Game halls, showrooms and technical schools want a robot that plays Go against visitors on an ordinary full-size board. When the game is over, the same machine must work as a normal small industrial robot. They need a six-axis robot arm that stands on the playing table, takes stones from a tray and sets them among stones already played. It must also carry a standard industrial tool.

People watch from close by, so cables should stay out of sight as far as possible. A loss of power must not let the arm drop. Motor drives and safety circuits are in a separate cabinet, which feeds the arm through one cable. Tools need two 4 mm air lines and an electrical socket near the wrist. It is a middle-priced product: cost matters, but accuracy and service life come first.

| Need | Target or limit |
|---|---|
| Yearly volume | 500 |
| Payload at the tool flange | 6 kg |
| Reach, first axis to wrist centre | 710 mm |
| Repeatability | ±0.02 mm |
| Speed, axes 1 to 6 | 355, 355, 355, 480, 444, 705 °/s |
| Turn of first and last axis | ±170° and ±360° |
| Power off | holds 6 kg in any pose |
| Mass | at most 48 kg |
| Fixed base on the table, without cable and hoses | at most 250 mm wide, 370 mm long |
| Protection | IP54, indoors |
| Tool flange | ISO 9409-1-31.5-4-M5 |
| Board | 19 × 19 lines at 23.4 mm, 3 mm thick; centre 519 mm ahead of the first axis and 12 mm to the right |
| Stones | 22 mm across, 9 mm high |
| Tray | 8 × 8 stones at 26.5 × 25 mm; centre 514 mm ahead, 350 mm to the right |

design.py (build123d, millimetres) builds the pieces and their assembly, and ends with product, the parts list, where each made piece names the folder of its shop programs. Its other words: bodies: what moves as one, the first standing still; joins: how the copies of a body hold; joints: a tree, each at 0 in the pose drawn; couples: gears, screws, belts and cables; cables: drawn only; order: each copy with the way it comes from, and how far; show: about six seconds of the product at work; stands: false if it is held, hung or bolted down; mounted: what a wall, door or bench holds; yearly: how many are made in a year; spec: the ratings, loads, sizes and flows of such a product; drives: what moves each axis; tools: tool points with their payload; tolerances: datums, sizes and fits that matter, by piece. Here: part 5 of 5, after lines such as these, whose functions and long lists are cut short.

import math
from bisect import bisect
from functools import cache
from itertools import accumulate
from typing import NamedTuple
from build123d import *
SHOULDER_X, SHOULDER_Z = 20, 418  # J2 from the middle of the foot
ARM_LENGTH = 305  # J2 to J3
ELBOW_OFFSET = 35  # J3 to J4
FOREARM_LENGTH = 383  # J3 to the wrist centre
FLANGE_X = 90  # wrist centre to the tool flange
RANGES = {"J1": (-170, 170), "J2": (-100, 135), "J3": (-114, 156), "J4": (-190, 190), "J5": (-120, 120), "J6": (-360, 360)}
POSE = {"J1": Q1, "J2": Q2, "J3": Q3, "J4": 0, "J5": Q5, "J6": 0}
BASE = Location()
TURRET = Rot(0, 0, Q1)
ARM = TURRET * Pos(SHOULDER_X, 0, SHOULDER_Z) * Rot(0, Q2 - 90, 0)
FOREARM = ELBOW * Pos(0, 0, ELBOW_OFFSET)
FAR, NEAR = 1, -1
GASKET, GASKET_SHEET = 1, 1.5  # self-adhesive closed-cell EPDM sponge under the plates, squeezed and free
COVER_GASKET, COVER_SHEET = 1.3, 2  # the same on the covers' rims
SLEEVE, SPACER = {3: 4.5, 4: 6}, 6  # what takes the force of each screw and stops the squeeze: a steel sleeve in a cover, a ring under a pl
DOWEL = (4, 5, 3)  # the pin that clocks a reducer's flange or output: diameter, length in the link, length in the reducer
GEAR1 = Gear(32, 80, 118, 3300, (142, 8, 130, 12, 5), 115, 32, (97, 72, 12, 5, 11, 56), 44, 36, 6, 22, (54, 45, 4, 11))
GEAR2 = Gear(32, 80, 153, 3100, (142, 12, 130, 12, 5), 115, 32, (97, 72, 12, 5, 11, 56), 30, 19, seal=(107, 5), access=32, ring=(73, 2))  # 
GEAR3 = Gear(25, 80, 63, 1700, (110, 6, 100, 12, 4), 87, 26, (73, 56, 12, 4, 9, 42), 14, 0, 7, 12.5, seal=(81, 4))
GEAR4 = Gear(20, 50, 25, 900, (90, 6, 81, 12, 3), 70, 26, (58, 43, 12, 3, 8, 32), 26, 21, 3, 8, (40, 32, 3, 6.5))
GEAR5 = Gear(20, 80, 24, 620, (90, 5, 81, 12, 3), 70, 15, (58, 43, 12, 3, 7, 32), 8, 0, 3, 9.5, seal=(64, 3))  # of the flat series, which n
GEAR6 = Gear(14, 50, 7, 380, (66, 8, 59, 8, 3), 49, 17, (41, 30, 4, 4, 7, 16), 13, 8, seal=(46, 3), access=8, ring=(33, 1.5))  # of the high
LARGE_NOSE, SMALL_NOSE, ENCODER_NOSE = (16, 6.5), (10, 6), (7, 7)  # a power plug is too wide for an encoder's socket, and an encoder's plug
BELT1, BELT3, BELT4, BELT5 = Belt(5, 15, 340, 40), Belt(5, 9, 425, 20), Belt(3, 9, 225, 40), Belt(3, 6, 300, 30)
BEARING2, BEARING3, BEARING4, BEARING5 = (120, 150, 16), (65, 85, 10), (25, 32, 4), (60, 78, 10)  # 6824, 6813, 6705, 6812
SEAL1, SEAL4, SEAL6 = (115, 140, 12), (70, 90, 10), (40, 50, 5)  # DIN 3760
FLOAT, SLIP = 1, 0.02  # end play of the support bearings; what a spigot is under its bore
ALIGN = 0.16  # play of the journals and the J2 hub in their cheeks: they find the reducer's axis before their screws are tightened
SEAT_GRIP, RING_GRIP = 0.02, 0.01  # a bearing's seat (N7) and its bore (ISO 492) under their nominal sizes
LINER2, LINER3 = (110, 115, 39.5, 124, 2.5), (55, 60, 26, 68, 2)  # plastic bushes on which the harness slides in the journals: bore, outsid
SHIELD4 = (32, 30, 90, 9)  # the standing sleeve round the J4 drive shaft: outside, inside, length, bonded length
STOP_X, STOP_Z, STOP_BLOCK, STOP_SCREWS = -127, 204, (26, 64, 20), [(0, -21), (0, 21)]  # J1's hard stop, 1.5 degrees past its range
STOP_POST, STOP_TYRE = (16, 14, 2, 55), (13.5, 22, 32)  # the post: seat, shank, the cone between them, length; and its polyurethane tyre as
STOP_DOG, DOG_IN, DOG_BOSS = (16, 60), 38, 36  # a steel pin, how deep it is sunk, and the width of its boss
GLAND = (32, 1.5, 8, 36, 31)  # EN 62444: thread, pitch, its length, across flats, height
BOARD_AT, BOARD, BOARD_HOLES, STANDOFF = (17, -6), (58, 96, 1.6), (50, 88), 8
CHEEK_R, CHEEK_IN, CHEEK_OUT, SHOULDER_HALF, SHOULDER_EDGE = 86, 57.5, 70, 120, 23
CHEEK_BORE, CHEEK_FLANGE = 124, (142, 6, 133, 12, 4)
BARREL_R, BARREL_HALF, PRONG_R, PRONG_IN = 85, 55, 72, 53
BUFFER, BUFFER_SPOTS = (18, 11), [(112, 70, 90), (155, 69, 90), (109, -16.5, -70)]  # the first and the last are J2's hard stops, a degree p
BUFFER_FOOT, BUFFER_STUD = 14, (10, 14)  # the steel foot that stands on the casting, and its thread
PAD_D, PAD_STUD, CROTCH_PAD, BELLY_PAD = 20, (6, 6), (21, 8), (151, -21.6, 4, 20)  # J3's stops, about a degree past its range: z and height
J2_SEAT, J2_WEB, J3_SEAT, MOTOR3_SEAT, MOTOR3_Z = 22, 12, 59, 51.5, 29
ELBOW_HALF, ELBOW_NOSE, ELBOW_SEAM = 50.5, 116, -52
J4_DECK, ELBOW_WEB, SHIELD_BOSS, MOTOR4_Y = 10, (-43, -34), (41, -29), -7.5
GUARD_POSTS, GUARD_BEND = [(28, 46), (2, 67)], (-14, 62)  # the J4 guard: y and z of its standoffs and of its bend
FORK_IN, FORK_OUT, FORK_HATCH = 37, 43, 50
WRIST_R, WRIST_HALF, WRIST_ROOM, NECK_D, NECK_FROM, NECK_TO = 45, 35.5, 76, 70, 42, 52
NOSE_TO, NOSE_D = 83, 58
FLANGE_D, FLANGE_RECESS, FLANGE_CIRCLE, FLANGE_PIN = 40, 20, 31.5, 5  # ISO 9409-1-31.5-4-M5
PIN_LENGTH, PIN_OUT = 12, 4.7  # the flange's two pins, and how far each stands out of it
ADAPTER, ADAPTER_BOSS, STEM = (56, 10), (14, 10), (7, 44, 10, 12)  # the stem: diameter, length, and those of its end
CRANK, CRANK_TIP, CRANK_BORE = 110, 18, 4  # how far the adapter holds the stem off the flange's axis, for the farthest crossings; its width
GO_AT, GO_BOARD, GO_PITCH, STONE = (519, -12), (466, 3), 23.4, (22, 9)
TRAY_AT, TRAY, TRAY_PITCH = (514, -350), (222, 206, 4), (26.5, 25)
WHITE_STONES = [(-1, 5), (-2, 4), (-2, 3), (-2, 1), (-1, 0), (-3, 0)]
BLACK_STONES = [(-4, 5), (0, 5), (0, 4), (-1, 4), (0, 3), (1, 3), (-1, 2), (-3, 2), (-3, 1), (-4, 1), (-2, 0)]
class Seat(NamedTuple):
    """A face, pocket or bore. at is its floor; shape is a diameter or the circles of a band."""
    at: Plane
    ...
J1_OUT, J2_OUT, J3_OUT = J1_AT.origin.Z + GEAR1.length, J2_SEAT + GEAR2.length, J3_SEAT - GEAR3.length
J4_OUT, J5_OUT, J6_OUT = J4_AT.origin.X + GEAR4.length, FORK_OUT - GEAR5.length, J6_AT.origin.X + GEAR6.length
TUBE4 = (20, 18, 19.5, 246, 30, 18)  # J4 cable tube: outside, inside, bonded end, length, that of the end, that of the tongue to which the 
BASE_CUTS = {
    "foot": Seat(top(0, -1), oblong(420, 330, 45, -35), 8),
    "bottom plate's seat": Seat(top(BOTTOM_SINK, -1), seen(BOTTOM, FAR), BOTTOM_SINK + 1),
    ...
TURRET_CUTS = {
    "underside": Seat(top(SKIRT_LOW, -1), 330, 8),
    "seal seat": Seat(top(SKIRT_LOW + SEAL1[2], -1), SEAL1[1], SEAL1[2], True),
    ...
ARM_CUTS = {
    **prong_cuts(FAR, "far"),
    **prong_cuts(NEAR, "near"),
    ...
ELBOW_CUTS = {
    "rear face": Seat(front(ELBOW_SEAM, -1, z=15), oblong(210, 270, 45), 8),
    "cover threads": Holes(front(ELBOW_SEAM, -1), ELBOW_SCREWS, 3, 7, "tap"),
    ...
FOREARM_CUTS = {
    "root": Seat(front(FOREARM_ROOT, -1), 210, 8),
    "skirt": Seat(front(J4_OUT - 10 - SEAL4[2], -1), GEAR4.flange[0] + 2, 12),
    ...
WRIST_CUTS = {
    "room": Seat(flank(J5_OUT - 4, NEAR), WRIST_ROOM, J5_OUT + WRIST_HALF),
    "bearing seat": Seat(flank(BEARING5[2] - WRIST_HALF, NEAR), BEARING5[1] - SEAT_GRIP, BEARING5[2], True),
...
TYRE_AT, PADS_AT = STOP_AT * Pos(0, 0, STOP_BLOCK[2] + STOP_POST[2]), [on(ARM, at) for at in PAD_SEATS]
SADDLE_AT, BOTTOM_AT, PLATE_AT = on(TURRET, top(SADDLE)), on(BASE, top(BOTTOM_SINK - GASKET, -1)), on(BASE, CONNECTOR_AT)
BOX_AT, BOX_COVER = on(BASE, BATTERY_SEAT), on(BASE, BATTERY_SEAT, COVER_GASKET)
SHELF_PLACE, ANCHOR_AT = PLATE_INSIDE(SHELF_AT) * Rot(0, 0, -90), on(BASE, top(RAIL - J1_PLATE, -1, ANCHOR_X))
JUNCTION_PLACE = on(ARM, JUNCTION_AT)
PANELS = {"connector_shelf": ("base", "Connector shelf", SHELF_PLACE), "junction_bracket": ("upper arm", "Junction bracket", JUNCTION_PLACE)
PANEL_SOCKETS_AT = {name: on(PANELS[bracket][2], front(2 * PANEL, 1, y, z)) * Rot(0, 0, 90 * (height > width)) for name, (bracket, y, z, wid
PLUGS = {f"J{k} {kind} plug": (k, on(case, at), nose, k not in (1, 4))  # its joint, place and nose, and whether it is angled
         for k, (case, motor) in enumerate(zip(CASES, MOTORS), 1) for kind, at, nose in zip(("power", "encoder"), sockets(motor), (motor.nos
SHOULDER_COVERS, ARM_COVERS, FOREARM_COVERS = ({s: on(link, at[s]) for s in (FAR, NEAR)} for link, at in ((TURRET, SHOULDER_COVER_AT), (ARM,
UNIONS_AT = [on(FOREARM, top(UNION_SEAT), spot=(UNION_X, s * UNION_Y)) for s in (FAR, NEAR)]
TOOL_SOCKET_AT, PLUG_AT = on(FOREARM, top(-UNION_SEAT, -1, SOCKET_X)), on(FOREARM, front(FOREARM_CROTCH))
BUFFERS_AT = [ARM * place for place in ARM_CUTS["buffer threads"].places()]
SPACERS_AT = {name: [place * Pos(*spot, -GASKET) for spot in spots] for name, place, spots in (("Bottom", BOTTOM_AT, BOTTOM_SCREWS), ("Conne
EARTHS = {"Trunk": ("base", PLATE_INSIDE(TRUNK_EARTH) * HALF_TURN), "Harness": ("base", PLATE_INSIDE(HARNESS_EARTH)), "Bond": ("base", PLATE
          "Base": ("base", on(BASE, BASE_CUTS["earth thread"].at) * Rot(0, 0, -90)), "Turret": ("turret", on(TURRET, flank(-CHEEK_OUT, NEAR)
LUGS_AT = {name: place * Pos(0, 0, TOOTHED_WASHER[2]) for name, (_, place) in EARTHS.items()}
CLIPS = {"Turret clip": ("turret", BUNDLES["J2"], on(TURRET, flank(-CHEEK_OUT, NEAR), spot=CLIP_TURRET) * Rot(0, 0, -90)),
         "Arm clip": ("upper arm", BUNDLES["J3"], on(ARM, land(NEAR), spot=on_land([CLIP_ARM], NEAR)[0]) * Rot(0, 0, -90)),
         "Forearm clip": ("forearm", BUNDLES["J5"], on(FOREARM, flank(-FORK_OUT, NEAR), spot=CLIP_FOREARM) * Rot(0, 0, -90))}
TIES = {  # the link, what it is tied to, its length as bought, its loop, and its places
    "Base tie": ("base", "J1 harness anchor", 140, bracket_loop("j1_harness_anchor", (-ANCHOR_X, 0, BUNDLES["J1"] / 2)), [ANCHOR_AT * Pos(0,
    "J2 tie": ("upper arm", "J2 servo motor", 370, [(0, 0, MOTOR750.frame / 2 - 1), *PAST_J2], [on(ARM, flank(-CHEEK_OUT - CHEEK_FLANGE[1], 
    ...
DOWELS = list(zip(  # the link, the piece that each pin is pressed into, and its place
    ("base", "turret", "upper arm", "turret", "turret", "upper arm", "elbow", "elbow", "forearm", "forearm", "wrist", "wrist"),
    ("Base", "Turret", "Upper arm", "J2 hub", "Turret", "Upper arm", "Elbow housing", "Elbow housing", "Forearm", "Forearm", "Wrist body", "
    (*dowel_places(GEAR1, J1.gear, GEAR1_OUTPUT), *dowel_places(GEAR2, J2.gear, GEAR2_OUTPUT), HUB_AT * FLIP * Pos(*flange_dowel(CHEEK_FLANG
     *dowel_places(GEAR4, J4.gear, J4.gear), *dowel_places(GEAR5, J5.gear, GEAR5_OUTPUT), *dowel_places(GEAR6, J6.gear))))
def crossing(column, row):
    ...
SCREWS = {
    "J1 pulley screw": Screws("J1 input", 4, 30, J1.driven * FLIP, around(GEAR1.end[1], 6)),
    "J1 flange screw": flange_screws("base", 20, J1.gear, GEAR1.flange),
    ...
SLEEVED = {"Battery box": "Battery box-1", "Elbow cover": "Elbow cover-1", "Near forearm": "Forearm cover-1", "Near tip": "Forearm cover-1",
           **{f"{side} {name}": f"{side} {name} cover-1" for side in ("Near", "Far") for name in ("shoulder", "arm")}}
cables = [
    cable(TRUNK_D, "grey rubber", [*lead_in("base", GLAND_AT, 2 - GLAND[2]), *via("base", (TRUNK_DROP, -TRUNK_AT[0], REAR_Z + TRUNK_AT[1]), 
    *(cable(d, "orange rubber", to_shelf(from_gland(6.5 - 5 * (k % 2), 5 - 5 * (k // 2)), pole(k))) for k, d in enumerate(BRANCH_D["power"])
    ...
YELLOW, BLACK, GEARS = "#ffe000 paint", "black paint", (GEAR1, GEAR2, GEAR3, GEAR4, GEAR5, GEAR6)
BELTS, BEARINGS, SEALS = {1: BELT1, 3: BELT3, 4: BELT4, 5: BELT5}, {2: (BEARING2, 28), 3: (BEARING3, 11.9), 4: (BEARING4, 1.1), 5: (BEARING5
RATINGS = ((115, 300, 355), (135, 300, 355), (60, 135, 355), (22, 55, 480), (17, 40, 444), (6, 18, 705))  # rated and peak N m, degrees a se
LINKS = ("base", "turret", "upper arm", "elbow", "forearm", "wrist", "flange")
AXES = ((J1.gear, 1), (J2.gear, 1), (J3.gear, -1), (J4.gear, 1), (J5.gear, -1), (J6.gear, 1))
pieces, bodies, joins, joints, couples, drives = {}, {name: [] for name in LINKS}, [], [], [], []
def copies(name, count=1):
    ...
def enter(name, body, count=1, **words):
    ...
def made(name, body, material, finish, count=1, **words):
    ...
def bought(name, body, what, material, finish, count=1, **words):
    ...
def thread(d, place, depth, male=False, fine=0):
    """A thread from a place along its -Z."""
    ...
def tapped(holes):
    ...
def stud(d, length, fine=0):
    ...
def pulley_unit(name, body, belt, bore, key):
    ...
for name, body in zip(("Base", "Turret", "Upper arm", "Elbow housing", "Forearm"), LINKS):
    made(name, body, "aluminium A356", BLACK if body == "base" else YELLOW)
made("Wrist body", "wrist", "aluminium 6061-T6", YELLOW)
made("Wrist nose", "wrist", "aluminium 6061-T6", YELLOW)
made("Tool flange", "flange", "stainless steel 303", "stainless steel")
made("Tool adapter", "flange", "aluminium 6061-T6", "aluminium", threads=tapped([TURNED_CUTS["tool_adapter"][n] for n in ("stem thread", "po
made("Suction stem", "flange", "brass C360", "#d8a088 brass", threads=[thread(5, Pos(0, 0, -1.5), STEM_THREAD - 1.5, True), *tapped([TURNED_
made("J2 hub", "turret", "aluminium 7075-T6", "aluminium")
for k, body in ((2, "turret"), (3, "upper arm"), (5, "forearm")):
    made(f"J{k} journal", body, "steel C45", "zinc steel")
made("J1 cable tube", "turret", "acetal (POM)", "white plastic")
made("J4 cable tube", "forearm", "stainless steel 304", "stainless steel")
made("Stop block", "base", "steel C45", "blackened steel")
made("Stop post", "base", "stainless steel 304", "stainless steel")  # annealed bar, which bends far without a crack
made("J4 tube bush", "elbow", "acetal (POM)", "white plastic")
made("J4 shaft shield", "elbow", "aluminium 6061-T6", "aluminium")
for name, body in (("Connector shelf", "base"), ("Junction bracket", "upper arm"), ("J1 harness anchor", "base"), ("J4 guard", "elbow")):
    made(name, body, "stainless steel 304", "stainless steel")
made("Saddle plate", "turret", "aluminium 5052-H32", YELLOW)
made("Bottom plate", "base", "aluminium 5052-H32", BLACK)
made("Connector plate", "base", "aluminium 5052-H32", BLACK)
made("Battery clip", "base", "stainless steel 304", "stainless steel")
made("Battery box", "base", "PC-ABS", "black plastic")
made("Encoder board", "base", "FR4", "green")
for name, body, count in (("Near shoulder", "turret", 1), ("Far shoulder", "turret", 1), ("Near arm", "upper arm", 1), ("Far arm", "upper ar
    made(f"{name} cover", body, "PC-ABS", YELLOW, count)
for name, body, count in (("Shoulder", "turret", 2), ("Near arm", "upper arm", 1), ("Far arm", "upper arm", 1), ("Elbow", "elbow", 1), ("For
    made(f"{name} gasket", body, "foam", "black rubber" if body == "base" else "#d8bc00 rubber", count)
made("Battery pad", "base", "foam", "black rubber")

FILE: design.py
for k, (gear, motor, drive, carrier, (axis, sense), rating) in enumerate(zip(GEARS, MOTORS, DRIVES, CARRIERS, AXES, RATINGS), 1):
    j, belt = f"J{k}", BELTS.get(k)
    shaft, rotor = f"{j} input", f"{j} rotor" if belt else f"{j} input"
    unit = (f"strain wave reducer, {'hollow ' * bool(gear.end)}{'flat ' * (gear == GEAR5)}unit {gear.size} with crossed roller output bearing{', lip seal' * bool(gear.seal)}"
            f"{', input on its own two sealed bearings' * bool(belt)}, {gear.ratio} to 1, {gear.torque} N m")
    for part, body, share, holes in zip(("reducer housing", "reducer output", "wave generator"), (carrier, LINKS[k - (k == 2)], shaft), (0.55, 0.3, 0.15) if gear.length > 20 else (0.58, 0.34, 0.08), gear_threads(gear)):
        bought(f"{j} {part}", body, unit, "steel", "steel", grams=round(share * gear.grams), threads=tapped(holes))
    if gear.seal:
        bought(f"{j} reducer seal", carrier, unit, "rubber NBR", "black rubber")
    unit = f"AC servo motor {motor.watts} W, 200 V, {motor.torque} N m, 3000 rpm, 6000 rpm peak, with 24 V brake {motor.torque} N m and 17-bit multi-turn absolute encoder{', shaft oil seal' * bool(motor.seal)}"
    if motor.seal:
        bought(f"{j} motor seal", carrier, unit, "rubber NBR", "black rubber")
        bought(f"{j} O-ring", carrier, "ORING {}x{}".format(*gear.ring), "rubber NBR", "black rubber")
        bought(f"{j} end cap", LINKS[k - (k == 2)], f"sealing end cap {gear.access} x {END_CAPS[gear]}, NBR on a steel shell", "rubber NBR", "black rubber")
        joins.append([f"{j} end cap-1", f"{j} reducer output-1", "press"])
    bought(f"{j} servo motor", carrier, unit, "aluminium", "black paint", grams=round(0.8 * motor.grams))
    bought(f"{j} motor shaft", rotor, unit, "steel", "steel", grams=round(0.2 * motor.grams), threads=tapped(shaft_thread(motor)))
    for part, body, key in (("motor", rotor, motor.key), ("input", shaft, INPUT_KEY.get(gear))):
        if key:
            bought(f"{j} {part} key", body, f"parallel key DIN6885 A {key[0]} x {key[0]} x {key[1]}, steel C45", "steel", "steel")
    joints.append({"name": j, "type": "hinge", "on": LINKS[k - 1], "moves": LINKS[k], "at": point(axis), "axis": way(axis, (0, 0, sense)), "range": [round(end - POSE[j], 1) for end in RANGES[j]]})
    joints.append({"name": shaft, "type": "hinge", "on": carrier, "moves": shaft, "at": point(axis), "axis": way(axis, (0, 0, sense))})
    couples.append({"follows": shaft, "drive": j, "ratio": (gear.ratio + 1) * (-1 if k == 2 else 1), "between": [f"{j} wave generator-1", f"{j} reducer {'housing' if k == 2 else 'output'}-1"], "unit": True})
    drives.append({"joint": j, "by": [f"{j} servo motor-1", f"{j} motor shaft-1"], **dict(zip(("rated", "peak", "speed"), rating)), "brake": True})
    if belt:
        made(f"{j} motor plate", carrier, "mild steel S235", "zinc steel")
        pulley_unit(f"{j} motor", rotor, belt, motor.shaft, motor.key[0])
        if k > 1:
            pulley_unit(shaft, shaft, belt, *((BEARING4[0], 0) if k == 4 else (gear.shaft, INPUT_KEY[gear][0])))
        bought(f"{j} belt", carrier, f"timing belt HTD {belt.pitch}M, {belt.pitch} mm pitch, {belt.width} wide, endless, {belt.length} long, {belt.length // belt.pitch} teeth", "rubber", "black rubber", flexible=True)
        joints.append({"name": rotor, "type": "hinge", "on": carrier, "moves": rotor, "at": point(drive.motor), "axis": way(axis, (0, 0, sense))})
        couples.append({"follows": rotor, "drive": shaft, "between": [f"{j} motor pulley-1", f"{j} input pulley-1"], "belt": f"{j} belt-1"})
bought("J1 input pulley", "J1 input", f"timing pulley HTD {BELT1.pitch}M, {BELT1.teeth} teeth, {BELT1.width} mm belt, one flange, bore {GEAR1.bore}, with pilot recess and six holes", "aluminium", "aluminium")
made("J4 drive shaft", "J4 input", "steel C45", "steel")

for (k, (size, load)), (seat, outer), (shaft, inner) in zip(BEARINGS.items(), (("Upper arm", "upper arm"), ("Elbow housing", "elbow"), ("Elbow housing", "elbow"), ("Wrist body", "wrist")),
                                                            (("J2 journal", "turret"), ("J3 journal", "upper arm"), ("J4 drive shaft", "J4 input"), ("J5 journal", "forearm"))):
    for ring, body, mate in (("outer", outer, seat), ("inner", inner, shaft)):
        bought(f"J{k} bearing {ring} ring", body, "thin section bearing {} x {} x {}, radial, sealed, {} kN".format(*size, load), "steel", "steel")
        joins.append([f"J{k} bearing {ring} ring-1", f"{mate}-1", "press"])
for (k, size), (seat, body) in zip(SEALS.items(), (("Turret", "turret"), ("Forearm", "forearm"), ("Wrist nose", "wrist"))):
    bought(f"J{k} seal", body, "rotary shaft seal {} x {} x {}, type A, nbr".format(*size), "rubber NBR", "black rubber")
    joins.append([f"J{k} seal-1", f"{seat}-1", "press"])
for name, row in SCREWS.items():
    enter(name, row.body, len(row.spots), bought=f"{row.standard} M{row.thread}x{row.length}", finish="blackened steel")
for name, cover_copy in SLEEVED.items():
    row = SCREWS[f"{name} screw"]
    bought(f"{name} sleeve", row.body, f"compression limiter M{row.thread}, sleeve {SLEEVE[row.thread]} x {row.thread + 0.4} x {row.lift + COVER_GASKET:g}, steel", "steel", "zinc steel", len(row.spots))
    joins += [[sleeve, cover_copy, "press"] for sleeve in copies(f"{name} sleeve", len(row.spots))]
for name, (body, post, length, _, places) in TIES.items():
    bought(name, body, f"cable tie {TIE[0]} x {length}, nylon, 180 N", "PA6", "white plastic", len(places), flexible=True)
    joins += [[tie, f"{post}-1", "tie"] for tie in copies(name, len(places))]
pieces["Locating pin"] = {"bought": f"hardened dowel pin {DOWEL[0]} m6 x {sum(DOWEL[1:])}, steel, ISO 8734", "material": "steel", "finish": "steel"}
for pin, (body, link, _) in zip(copies("Locating pin", len(DOWELS)), DOWELS):
    bodies[body].append(pin)
    joins.append([pin, f"{link}-1", "press"])

CUP_NAME = f"bellows suction cup {CUP_D} mm, 1.5 folds, silicone, M5 male, 2.6 N"
bought("Stop dog", "turret", "dowel pin {} m6 x {}, steel, case-hardened, ISO 8734 B".format(*STOP_DOG), "steel", "blackened steel")
bought("Stop tyre", "base", "polyurethane sleeve {} x {} x {}, 90 Shore A".format(*STOP_TYRE), "polyurethane", "black rubber")
bought("Buffer", "upper arm", "stop bolt M{}, steel 10.9, hexagon socket, polyurethane head {} x {}".format(BUFFER_STUD[0], *BUFFER), "steel", "black rubber", len(BUFFERS_AT), grams=26, threads=stud(*BUFFER_STUD))
for name, height in (("Crotch", CROTCH_PAD[1]), ("Belly", BELLY_PAD[3])):
    bought(f"{name} pad", "upper arm", f"polyurethane bump stop {PAD_D} x {height}, 90 Shore A, steel stud M{PAD_STUD[0]} x {PAD_STUD[1]}", "polyurethane", "black rubber", threads=stud(*PAD_STUD))
for name, body, size in (("J2 liner", "turret", LINER2), ("J3 liner", "upper arm", LINER3)):
    bought(name, body, "flanged plain bush {} x {} x {}, flange {}, plastic".format(*size), "acetal (POM)", "white plastic")
bought("J4 guard standoff", "elbow", f"male-female hexagon standoff M{POST_M} x {POST_L} + {POST_STUD}, {POST_AF} across flats, brass", "brass", "nickel", len(GUARD_POSTS), grams=7.21,
       threads=[thread(POST_M, Pos(0, 0, -1.5 * POST_PITCH), POST_STUD - 1.5 * POST_PITCH, True), thread(POST_M, Pos(0, 0, POST_L), POST_DEPTH)])
for name, (k, _, nose, angled) in PLUGS.items():
    what = {LARGE_NOSE: "power plug for a servo motor, 6 poles, 400 V, 15 A", SMALL_NOSE: "power plug for a servo motor, 6 poles, 400 V, 5 A", ENCODER_NOSE: "encoder plug for a servo motor, 7 poles, 50 V, 1 A"}[nose]
    bought(name, CARRIERS[k - 1], f"{'angled' if angled else 'straight'} {what}, keyed and latching", "PA6", "black plastic")
    joins.append([f"{name}-1", f"J{k} servo motor-1", "snap"])
bought("Dowel pin", "flange", f"dowel pin ISO 8734 {FLANGE_PIN} m6 x {PIN_LENGTH}", "steel", "steel", 2)
bought("Cup fitting", "flange", CUP_NAME, "brass", "nickel", grams=2.1, threads=[thread(CUP_DT, FLIP, CUP_LT, True)])
bought("Suction cup", "flange", CUP_NAME, "silicone rubber", "grey rubber", grams=0.28, flexible=True)
bought("Air elbow", "flange", "push-in pneumatic fitting M5, 4 mm tube, swivel elbow, 10 bar", "brass", "nickel", threads=stud(5, 4))
bought("Air union", "forearm", f"bulkhead push-in pneumatic union M{UNION[0]} x 1, 4 mm tube, swivel outlet, 10 bar", "brass", YELLOW, 2, threads=stud(*UNION[:2], 1))
bought("Air inlet", "base", f"bulkhead pneumatic quick coupling M{UNION[0]} x 1, 4 mm tube, 10 bar", "brass", BLACK, 2, threads=stud(*UNION[:2], 1))
bought("Lock nut", "base", f"lock nut M{UNION[0]} x 1, 14 across flats, brass", "brass", "nickel", 2, threads=[thread(UNION[0], Pos(0, 0, 4), 4, fine=1)])
bought("Tool socket", "forearm", "sensor socket M12, 8 poles, for an M16 x 1.5 hole, 30 V, 2 A", "brass", "nickel", threads=stud(16, 15, 1.5))
bought("Hole plug", "forearm", f"blind sealing grommet for a {FORK_HATCH} mm hole, EPDM", "rubber EPDM", "#ffe000 rubber")
GLAND_NAME = "brass cable gland M{} x {}, EMC, cable 14 to 21 mm, IP68".format(*GLAND)
bought("Trunk gland", "base", GLAND_NAME, "brass", "nickel", grams=130, threads=stud(GLAND[0], GLAND[2], GLAND[1]))
bought("Gland nut", "base", f"lock nut M{GLAND[0]} x {GLAND[1]}, {GLAND[3]} across flats, brass, with cutting edges", "brass", "nickel", threads=[thread(GLAND[0], Pos(0, 0, 4), 4, fine=GLAND[1])])
CONNECTORS = {"Motor": "36 poles at 5 mm, size 16 contacts to 2.5 mm2, earths mate first, 500 V, 16 A", "Tool line": "8 poles, 50 V, 3 A",
              "Arm power": "18 poles at 3 mm, earths mate first, 600 V, 5 A", "Arm signal": "30 poles at 2 mm, 50 V, 2 A", "Arm air": "two ways for 4 mm tube, 10 bar"}
for name, what in CONNECTORS.items():
    body, panel, _ = PANELS[PANEL_SOCKETS[name][0]]
    for part in ("socket", "plug"):
        bought(f"{name} {part}", body, f"rectangular {'push-in' if 'tube' in what else 'crimp'} connector, keyed and latching, {what}: snap-in panel socket and plug", "PA6", "black plastic")
    joins.append([f"{name} socket-1", f"{panel}-1", "snap"])
BATTERY_CONNECTOR = "subminiature snap-in connector, keyed, 2 poles, 60 V, 3 A: panel socket M8 x 0.75 and plug"
bought("Battery socket", "base", BATTERY_CONNECTOR, "PA6", "black plastic", threads=stud(BATTERY_SOCKET[0], BATTERY_SOCKET[2], BATTERY_SOCKET[1]))
bought("Battery plug", "base", BATTERY_CONNECTOR, "PA6", "black plastic")
for name, (body, _) in EARTHS.items():
    bought(f"{name} earth lug", body, "ring terminal M4, 2.5 mm2, tinned copper", "copper", "tin")
    bought(f"{name} earth washer", body, "serrated lock washer DIN 6798 A 4.3", "steel", "zinc steel")
for name, places in SPACERS_AT.items():
    bought(f"{name} spacer", "base", f"spacer ring {SPACER} x 4.3 x {GASKET}, stainless steel", "stainless steel", "stainless steel", len(places))
bought("Standoff", "base", f"male-female hexagon standoff M3 x {STANDOFF} + 4, brass", "brass", "nickel", 4, threads=[*stud(3, 4), thread(3, Pos(0, 0, STANDOFF), 6)])
bought("Battery", "base", "lithium thionyl chloride primary battery pack 3.6 V 5.2 Ah, 2 x ER14505, with fuse and leads", "plastic", "blue plastic", grams=40)
for name, (body, d, _) in CLIPS.items():
    bought(name, body, f"P-clip DIN 3016-1 D, {d} x {CLIP_BAND[0]}, steel band with EPDM lining, M4 hole", "rubber EPDM", "black rubber")
bought("Go board", "base", "Go board, 19 lines", "plywood", "#e8642c paint", inside="#401408 paint", prop=True)
bought("Stone tray", "base", "tray for 64 Go stones", "ABS", "#262626 plastic", prop=True)
bought("White stone", "base", f"Go stone {STONE[0]} mm, white", "glass", "#e4f8ee plastic", len(WHITE_STONES), prop=True)
bought("Black stone", "base", f"Go stone {STONE[0]} mm, black", "glass", "black plastic", len(BLACK_STONES), prop=True)
STONES = copies("White stone", len(WHITE_STONES)) + copies("Black stone", len(BLACK_STONES))
joins += [["J4 cable tube-1", "Forearm-1", "glue"], ["Hole plug-1", "Forearm-1", "snap"], ["Dowel pin-1", "Tool flange-1", "press"], ["Dowel pin-2", "Tool flange-1", "press"],
          ["Stop post-1", "Stop block-1", "press"], ["Stop tyre-1", "Stop post-1", "press"], ["Stop dog-1", "Turret-1", "press"], ["J4 shaft shield-1", "Elbow housing-1", "glue"],
          ["J2 liner-1", "J2 journal-1", "press"], ["J3 liner-1", "J3 journal-1", "press"], ["J4 tube bush-1", "J4 guard-1", "press"], *(["Wrist tie-1", f"J6 {kind} plug-1", "tie"] for kind in ("power", "encoder")),
          ["Battery pad-1", "Battery clip-1", "glue"], *([stone, "Go board-1", "rests"] for stone in STONES)]
STUCK = {"Battery box-1": "Battery gasket-1", "Elbow cover-1": "Elbow gasket-1", "Near shoulder cover-1": "Shoulder gasket-1", "Far shoulder cover-1": "Shoulder gasket-2",
         "Near arm cover-1": "Near arm gasket-1", "Far arm cover-1": "Far arm gasket-1", "Forearm cover-1": "Forearm gasket-1", "Forearm cover-2": "Forearm gasket-2"}  # each cover's gasket
joins += [[gasket, face, "glue"] for face, gasket in (*STUCK.items(), ("Base-1", "Connector gasket-1"), ("Base-1", "Bottom gasket-1"), ("Turret-1", "Saddle gasket-1"))]


def put(names, place=BASE, travel=60, direction=(0, 0, 1)):
    """A step of assembly; the pieces come along a direction of the place."""
    names = [names] if isinstance(names, str) else names
    return {"put": [n if n[0] == "@" or n[-2] == "-" or n[-3] == "-" else f"{n}-1" for n in names], "from": way(place, direction), "travel": travel}


def drive_in(*names):
    return [put(copies(n, len(SCREWS[n].spots)), SCREWS[n].place, SCREWS[n].length + 2) for n in names]


def group(name, first, steps, place, travel, direction=(0, 0, 1)):
    """A sub-assembly that is built aside and then fitted."""
    return [{"group": name, "steps": [{"put": put(first)["put"]}, *steps]}, put(f"@{name}", place, travel, direction)]


def reducer(k):
    return [f"J{k} reducer housing", f"J{k} reducer output", f"J{k} wave generator", *[f"J{k} reducer seal"] * (k in GEAR_SEALS_AT)]


def pins(piece):
    """The locating pins of a piece."""
    return [put(pin, place, 10) for pin, (_, link, place) in zip(copies("Locating pin", len(DOWELS)), DOWELS) if link == piece]


def tied(name):
    return {"put": copies(name, len(TIES[name][-1])), "in_place": "tied"}


def motor_and_key(k):
    return [f"J{k} servo motor", f"J{k} motor shaft", *[f"J{k} motor seal"] * (k in MOTOR_SEALS_AT)], [put(f"J{k} motor key", DRIVES[k - 1].rotor, 8, (1, 0, 0))]


def bearing(k):
    return [f"J{k} bearing outer ring", f"J{k} bearing inner ring"]


def belted_motor(k):
    """A motor goes in with its plate, pulley and belt, and the belt slides onto the open end of the input pulley. The plate is drawn tight in its slots with a spring gauge, and screwed down."""
    j, at, (motor, key) = f"J{k}", DRIVES[k - 1].motor, motor_and_key(k)
    steps, pulley = [*key, put(f"{j} motor plate", at, 45), *drive_in(f"{j} motor screw")], [f"{j} motor pulley", f"{j} motor set screw"]
    if k == 1:
        return [*group("J1 motor", motor, [*steps, put(pulley, at, 30), put("J1 belt", at, 30), put("J1 harness anchor", ANCHOR_AT, 20), *drive_in("J1 anchor screw"), *plug_in(1, 10)], at, 200, BACK), *drive_in("J1 plate screw")]
    belt = group(f"{j} belt drive", pulley, [put(f"{j} belt", at, 20, BACK)], at, 30)
    if k == 4:  # this plate reaches under the input pulley, so it goes in first
        return [*group("J4 motor", motor, steps, at, 200), *input_pulley(k), *belt, *drive_in("J4 plate screw")]
    return [*input_pulley(k), *group(f"{j} motor", motor, [*steps, *belt], at, 200), *drive_in(f"{j} plate screw")]


def input_pulley(k):
    return [put(f"J{k} input key", DRIVES[k - 1].input, 8, (1, 0, 0))] * (k != 4) + [put([f"J{k} input pulley", f"J{k} input set screw"], DRIVES[k - 1].driven, 30)]


def cover(*names):
    """A cover gets its sleeves and its gasket on the bench, and goes on with them."""
    piece, place = SLEEVED[names[0]], SCREWS[f"{names[0]} screw"].place
    steps = [put(copies(f"{name} sleeve", len(SCREWS[f"{name} screw"].spots)), place, 15, BACK) for name in names]
    return [*group(f"{names[0]} with gasket", piece, [*steps, put(STUCK[piece], place, 10, BACK)], place, 70), *drive_in(*(f"{name} screw" for name in names))]


def plug_in(k, travel):
    return [put(name, place, travel) for name, (joint, place, _, _) in PLUGS.items() if joint == k]


def clip(name):
    return [put(name, CLIPS[name][2], 30), *drive_in(f"{name} screw")]


def connectors(bracket):
    return [put([f"{name} socket", f"{name} plug"], PANEL_SOCKETS_AT[name], 26) for name, row in PANEL_SOCKETS.items() if row[0] == bracket]


def earth(name):
    return [put(f"{name} earth washer", LUGS_AT[name], 20), put(f"{name} earth lug", LUGS_AT[name], 20), *drive_in(f"{name} earth screw")]


BACK = (0, 0, -1)
order = [
    {"put": ["Base-1"]}, *pins("Base"),
    *group("J1 gear", reducer(1), [put("J1 input pulley", J1.gear, 20, BACK), *drive_in("J1 pulley screw")], J1.gear, 90), *drive_in("J1 flange screw"), *belted_motor(1),
    *group("stop", "Stop block", [put("Stop post"), put("Stop tyre")], BASE, 60), *drive_in("Stop screw"),
    *group("turret", "Turret", [*pins("Turret"), put("J1 seal", TURRET, 30, BACK), put("Stop dog", DOG_AT, 30)], TURRET, 60), *drive_in("J1 output screw"),
    put("J1 cable tube", TURRET, 360), *drive_in("J1 tube screw"), put("Saddle gasket", TURRET, 200), put("Saddle plate", TURRET, 200), *drive_in("Saddle screw"),
    *group("upper arm", "Upper arm", [*pins("Upper arm"), put("Crotch pad", PADS_AT[0], 15), put("Belly pad", PADS_AT[1], 15), put(reducer(2), J2.gear, 130, BACK), *drive_in("J2 flange screw"), put(bearing(2), J2.gear, 30, BACK)], TURRET, 200),
    *group("hub", "J2 hub", pins("J2 hub"), J2.gear, 40), *drive_in("J2 hub screw", "J2 output screw"),
    *group("J2 journal with liner", "J2 journal", [put("J2 liner", J2.gear, 45, BACK)], J2.gear, 50, BACK), *drive_in("J2 journal screw"),
    # The base's harness is laid now, through the J1 tube and the empty journal, barrel and neck; its crimped contacts go into their housings afterwards
    tied("Base tie"), *earth("Turret"), *clip("Turret clip"), put("Junction bracket", JUNCTION_PLACE, 30), *drive_in("Junction screw"), *connectors("junction_bracket"),
    put("J2 O-ring", J2.gear, 100, BACK), *group("J2 motor", *motor_and_key(2), J2.gear, 140, BACK), *drive_in("J2 motor screw", "J2 end screw"), put("J2 end cap", J2.gear, 40), *plug_in(2, 15), tied("J2 tie"),
    *group("elbow", "Elbow housing", [*pins("Elbow housing"), put(bearing(3), BEARING3_AT, 30, BACK), put(bearing(4), J4.gear, 170)], ARM, 200, (1, 0, 0)),
    put(reducer(3), J3.gear, 60, BACK), *drive_in("J3 flange screw", "J3 output screw"), *group("J3 journal with liner", "J3 journal", [put("J3 liner", J3.gear, 30)], J3.gear, 50), *drive_in("J3 journal screw"), *belted_motor(3), *plug_in(3, 15),
    put("J4 shaft shield", J4.gear, 160), *group("J4 gear", reducer(4), [put("J4 drive shaft", J4.gear, 20, BACK), *drive_in("J4 shaft screw")], J4.gear, 190), *drive_in("J4 flange screw"), *belted_motor(4),
    *group("forearm", "Forearm", [*pins("Forearm"), put("J4 cable tube", J4.gear, 70, BACK), put("J4 seal", J4.gear, 220, BACK)], J4.gear, 230), *drive_in("J4 output screw"), put("Hole plug", PLUG_AT, 15),
    put(copies("J4 guard standoff", 2), J4.motor, 15), *group("guard", "J4 guard", [put("J4 tube bush", J4.motor, 10)], J4.motor, 60), *drive_in("J4 guard screw"),
    put(copies("Air union", 2), UNIONS_AT[0], 20), put("Tool socket", TOOL_SOCKET_AT, 20),
    *group("wrist", "Wrist body", [*pins("Wrist body"), put(bearing(5), BEARING5_AT, 30, BACK)], FOREARM, 120, (1, 0, 0)),
    put(reducer(5), J5.gear, 40, BACK), *drive_in("J5 flange screw", "J5 output screw"), put("J5 journal", J5.gear, 40), *drive_in("J5 journal screw"), *belted_motor(5),
    *group("J6 drive", motor_and_key(6)[0], [*motor_and_key(6)[1], put("J6 O-ring", J6.gear, 25), put(reducer(6), J6.gear, 30), *drive_in("J6 motor screw", "J6 end screw"), put("J6 end cap", J6.gear, 10)], J6.gear, 110),
    *group("nose", "Wrist nose", [put("J6 seal", NOSE_AT, 15)], NOSE_AT, 40), *drive_in("Nose screw"),
    *group("flange", "Tool flange", [put("Dowel pin-1", FLANGE_AT, 15, BACK), put("Dowel pin-2", FLANGE_AT, 15)], FLANGE_AT, 30), *drive_in("Tool flange screw"),
    # The wrist's harness goes from the forearm through the J4 tube and the J3 journal to the junction. To change the J4 belt, it is unplugged there, and the belt is passed over its tail
    *plug_in(6, 40), *plug_in(5, 8), *plug_in(4, 40), *clip("Forearm clip"), *clip("Arm clip"), *map(tied, ("Wrist tie", "Forearm tie", "Elbow tie")),
    # The plate is plugged up outside the base, on the service loops
    *earth("Base"), put("Connector gasket", PLATE_AT), put(copies("Connector spacer", len(REAR_SCREWS)), PLATE_AT, 10),
    *group("connector plate", "Connector plate", [
        put(["Battery socket", "Battery plug"], PLATE_AT, 15), put("Trunk gland", PLATE_AT, 20), put("Gland nut", PLATE_AT, 20, BACK), put(copies("Air inlet", 2), PLATE_AT, 20), put(copies("Lock nut", 2), PLATE_AT, 20, BACK),
        *earth("Trunk"), *earth("Harness"), *earth("Bond"), put(copies("Standoff", 4), PLATE_AT, 15, BACK), put("Encoder board", PLATE_AT, 20, BACK), *drive_in("Board screw"), put("Connector shelf", SHELF_PLACE, 20), *drive_in("Shelf screw"),
        *connectors("connector_shelf")], PLATE_AT, 75), *drive_in("Connector plate screw"),
    put("Battery", BOX_AT), *group("battery clip", "Battery clip", [put("Battery pad", BOX_AT, 25, BACK)], BOX_AT, 60), *drive_in("Battery clip screw"), *cover("Battery box"),
    put("Bottom gasket", BOTTOM_AT), put(copies("Bottom spacer", len(BOTTOM_SCREWS)), BOTTOM_AT, 10), put("Bottom plate", BOTTOM_AT), *drive_in("Bottom screw"),
    *cover("Elbow cover"),
    *(step for name in ("Near", "Far") for step in (*cover(f"{name} shoulder"), *cover(f"{name} arm"), *cover(f"{name} forearm", f"{name} tip"))),
    put(copies("Buffer", len(BUFFERS_AT)), ARM_COVERS[NEAR], 30), *drive_in("Side mount screw", "Top mount screw", "Forearm mount screw"),
    put("Tool adapter", ADAPTER_AT, 20), *drive_in("Adapter screw"), put("Air elbow", AIR_ELBOW_AT, 15), put("Suction stem", STEM_AT, 15), put(["Cup fitting", "Suction cup"], STEM_AT, 15),
    put("Go board"), put("Stone tray"), put(STONES),
]


def bores(cuts):
    """The close bores of a link: H7, and JS7 about the tight size of a bearing's seat."""
    return [{"at": point(seat.at.location, (0, 0, seat.height / 2)), "d": seat.shape, "size": "JS7" if "bearing" in name else "H7", "ra": 1.6} for name, seat in cuts.items() if isinstance(seat, Seat) and seat.fit]


def fit(d, z, size, **more):
    """A turned diameter."""
    return {"at": [-d / 2, 0, z], "size": size, **more}


def journal_fits(k, spigot):
    (_, collar), (seat, reach, _) = PROFILES[f"j{k}_journal"][-3:-1]
    return [fit(2 * seat, (collar + reach) / 2, "js6", ra=0.8), fit(spigot - ALIGN, 3, "h8")]


tolerances = {name: {"general": "ISO 2768-mK", "features": features} for name, features in {
    "Base": bores(BASE_CUTS), "Turret": bores(TURRET_CUTS), "Upper arm": bores(ARM_CUTS), "Elbow housing": bores(ELBOW_CUTS), "Forearm": bores(FOREARM_CUTS), "Wrist body": bores(WRIST_CUTS),
    "J2 hub": [fit(GEAR2.output[5], HUB_REACH - HUB_WEB / 2, "H7"), fit(CHEEK_BORE - ALIGN, 3, "h8")],
    "J2 journal": [*journal_fits(2, CHEEK_BORE), fit(LINER2[1], 3, "H7")], "J3 journal": [*journal_fits(3, GEAR3.body), fit(LINER3[1], 3, "H7")], "J5 journal": journal_fits(5, GEAR5.body),
    "J4 drive shaft": [fit(BEARING4[0], SHAFT4_LENGTH - 25, "js6", ra=0.8, position=0.04), fit(GEAR4.end[0] + SLIP, -SHAFT4_FLANGE[2] / 2, "H7")],
    "J4 cable tube": [fit(TUBE4[2] - 2 * SLIP, 5, "h8")], "J4 shaft shield": [fit(SHIELD4[0] - SEAT_GRIP - GLUE_GAP, SHIELD4[3] / 2, "h8")],
    "Stop post": [fit(STOP_POST[0] + POST_GRIP, STOP_BLOCK[2] / 2, "h6")],
    "Wrist nose": [fit(SEAL6[1], NOSE_TO - NOSE_SEAT - SEAL6[2] / 2, "H8", ra=1.6), fit(GEAR6.flange[0] + SLIP, -3, "H7")],
    "Tool adapter": [fit(FLANGE_RECESS - SLIP, -1.2, "h7"), {"at": [-STEM[0] / 2, -CRANK, STEM_SEAT + 3], "size": "H8"}], "Suction stem": [fit(STEM[0] - 2 * SLIP, 3, "h9")],
    "Tool flange": [fit(FLANGE_RECESS, FLANGE_T - 2, "H7"), fit(FLANGE_D, FLANGE_T / 2, "h8"), fit(GEAR6.output[5], 1.5, "H7"), {"at": [*PIN_AT[0], FLANGE_T / 2], "d": FLANGE_PIN, "size": "H7", "position": 0.04}]}.items()}
# The pieces between a reducer and its support bearing: a point on the face where each seats, one on its register, and those on the faces that set the bearing's end play.
# Held to 0.1 each, four of them take 0.4 of the 1 mm that it has
CHAINS = {
    "Turret": [(0, GEAR1.output[0] / 2 - 1, J1_OUT), (0, GEAR1.output[5] / 2, J1_OUT + 1.5), *((SHOULDER_X, s * CHEEK_OUT, SHOULDER_Z + CHEEK_FLANGE[0] / 2 - 1) for s in (FAR, NEAR))],
    "Upper arm": [(0, J2_SEAT, GEAR2.flange[0] / 2 - 1), (0, J2_SEAT + J2_WEB / 2, GEAR2.body / 2), (0, BEARING2[2] - BARREL_HALF, BEARING2[1] / 2 - 1), *((ARM_LENGTH, s * J3_SEAT, GEAR3.flange[0] / 2 - 1) for s in (FAR, NEAR))],
    "Elbow housing": [(ELBOW_NOSE, 0, ELBOW_OFFSET + GEAR4.body / 2 + 2), (ELBOW_NOSE - J4_DECK / 2, 0, ELBOW_OFFSET + GEAR4.body / 2), (0, J3_OUT, GEAR3.output[0] / 2 - 1), (0, BEARING3[2] - ELBOW_HALF, BEARING3[1] / 2 - 1)],
    "Forearm": [(J4_OUT, 0, GEAR4.output[0] / 2 - 1), (J4_OUT + 1.5, 0, GEAR4.output[5] / 2), *((FOREARM_LENGTH, s * FORK_OUT, GEAR5.flange[0] / 2 - 1) for s in (FAR, NEAR))],
    "Wrist body": [(0, J5_OUT, GEAR5.output[0] / 2 - 1), (0, J5_OUT - 2, GEAR5.output[5] / 2), (0, BEARING5[2] - WRIST_HALF, BEARING5[1] / 2 - 0.5)],
    "J2 hub": [(CHEEK_FLANGE[0] / 2 - 1, 0, 0), (GEAR2.output[5] / 2, 0, HUB_REACH - HUB_WEB / 2), (GEAR2.output[0] / 2 - 1, 0, HUB_REACH)],
    **{f"J{k} journal": [(profile[2][0] - 1, 0, 0), (seat, 0, collar + 5), (seat + 1, 0, collar)] for k in (2, 3, 5) for profile in [PROFILES[f"j{k}_journal"]] for seat, collar in [profile[-3]]},
}

for name, (seat, register, *faces_) in CHAINS.items():
    tolerances[name]["datums"] = [list(seat), list(register)]
    tolerances[name]["features"] += [{"at": list(at), "place": 0.1} for at in faces_]
# Each bearing's seat is bored in one clamping with its reducer's register, and the two are held in line
for name, diameters, zone in (("Upper arm", [BEARING2[1] - SEAT_GRIP], 0.06), ("Elbow housing", [BEARING3[1] - SEAT_GRIP, GEAR3.output[5], BEARING4[1] - SEAT_GRIP], 0.03), ("Wrist body", [BEARING5[1] - SEAT_GRIP], 0.02)):
    for bore in tolerances[name]["features"]:
        if bore.get("d") in diameters:
            bore["position"] = zone


def reach_to(spot, lift, spin=0.0):
    x, y, z = spot.position
    side, back = CRANK * math.cos(math.radians(spin)), CRANK * math.sin(math.radians(spin))  # how far the crank holds the cup to the right of the wrist, and inward
    out, up = math.sqrt(x * x + y * y - side * side) + back - SHOULDER_X, z + lift + TOOL_LENGTH - SHOULDER_Z
    fore, span = math.hypot(FOREARM_LENGTH, ELBOW_OFFSET), math.hypot(out, up)
    q1 = math.degrees(math.atan2(y, x) + math.asin(side / math.hypot(x, y)))
    q2 = math.degrees(math.atan2(out, up) - math.acos((ARM_LENGTH ** 2 + span ** 2 - fore ** 2) / (2 * ARM_LENGTH * span)))
    q3 = math.degrees(math.acos((span ** 2 - ARM_LENGTH ** 2 - fore ** 2) / (2 * ARM_LENGTH * fore)) + math.atan2(ELBOW_OFFSET, FOREARM_LENGTH))
    return {j: round(q - POSE[j], 2) for j, q in zip(POSE, (q1, q2, q3, 0, 180 - q2 - q3, spin))}


TOOL_LENGTH = FLANGE_X + STEM_SEAT + STEM[1] + CUP_HEX_H + CUP_H
POCKET, NEXT_MOVE = Pos(TRAY_AT[0] - 1.5 * TRAY_PITCH[0], TRAY_AT[1] + 2.5 * TRAY_PITCH[1], TRAY[2] / 2), crossing(2, 4)
product = {
    "name": "Six-axis industrial robot arm, 6 kg, with a suction stem for Go stones",
    "yearly": 500,
    "pieces": pieces, "bodies": bodies, "joins": joins, "joints": joints, "couples": couples, "drives": drives, "order": order,
    "tools": [{"on": "Tool flange-1", "at": point(ADAPTER_AT), "payload_kg": 6}],  # the arm's rating at its flange; the suction stem lifts only a stone
    "cables": cables, "tolerances": tolerances,
    "show": [
        {"move": reach_to(POCKET, 90), "seconds": 1}, {"move": reach_to(POCKET, STONE[1]), "seconds": 0.5}, {"move": reach_to(POCKET, 90), "seconds": 0.4},
        {"move": {"J1": 10, "J2": -35, "J3": 10, "J4": 100, "J5": 20, "J6": 90}, "seconds": 1}, {"move": {"J4": -100, "J6": -90}, "seconds": 0.9},
        {"move": reach_to(NEXT_MOVE, 90), "seconds": 1.3}, {"move": reach_to(NEXT_MOVE, STONE[1]), "seconds": 0.6}, {"move": dict.fromkeys(POSE, 0), "seconds": 0.9}],
    "stands": False, "mounted": ["Base-1", "Go board-1", "Stone tray-1"],  # the base is bolted to the table; board and tray only lie on it
    "spec": {"grams": 43000, "ip": 54,
             "flows": [{"of": "air", "bar": 0.6, "in": point(CUP_AT, (0, 0, -CUP_HEX_H)), "out": point(AIR_ELBOW_AT, (-8, 0, 9)), "bore": CUP_BORE}]},  # vacuum, from the cup to its tube
}
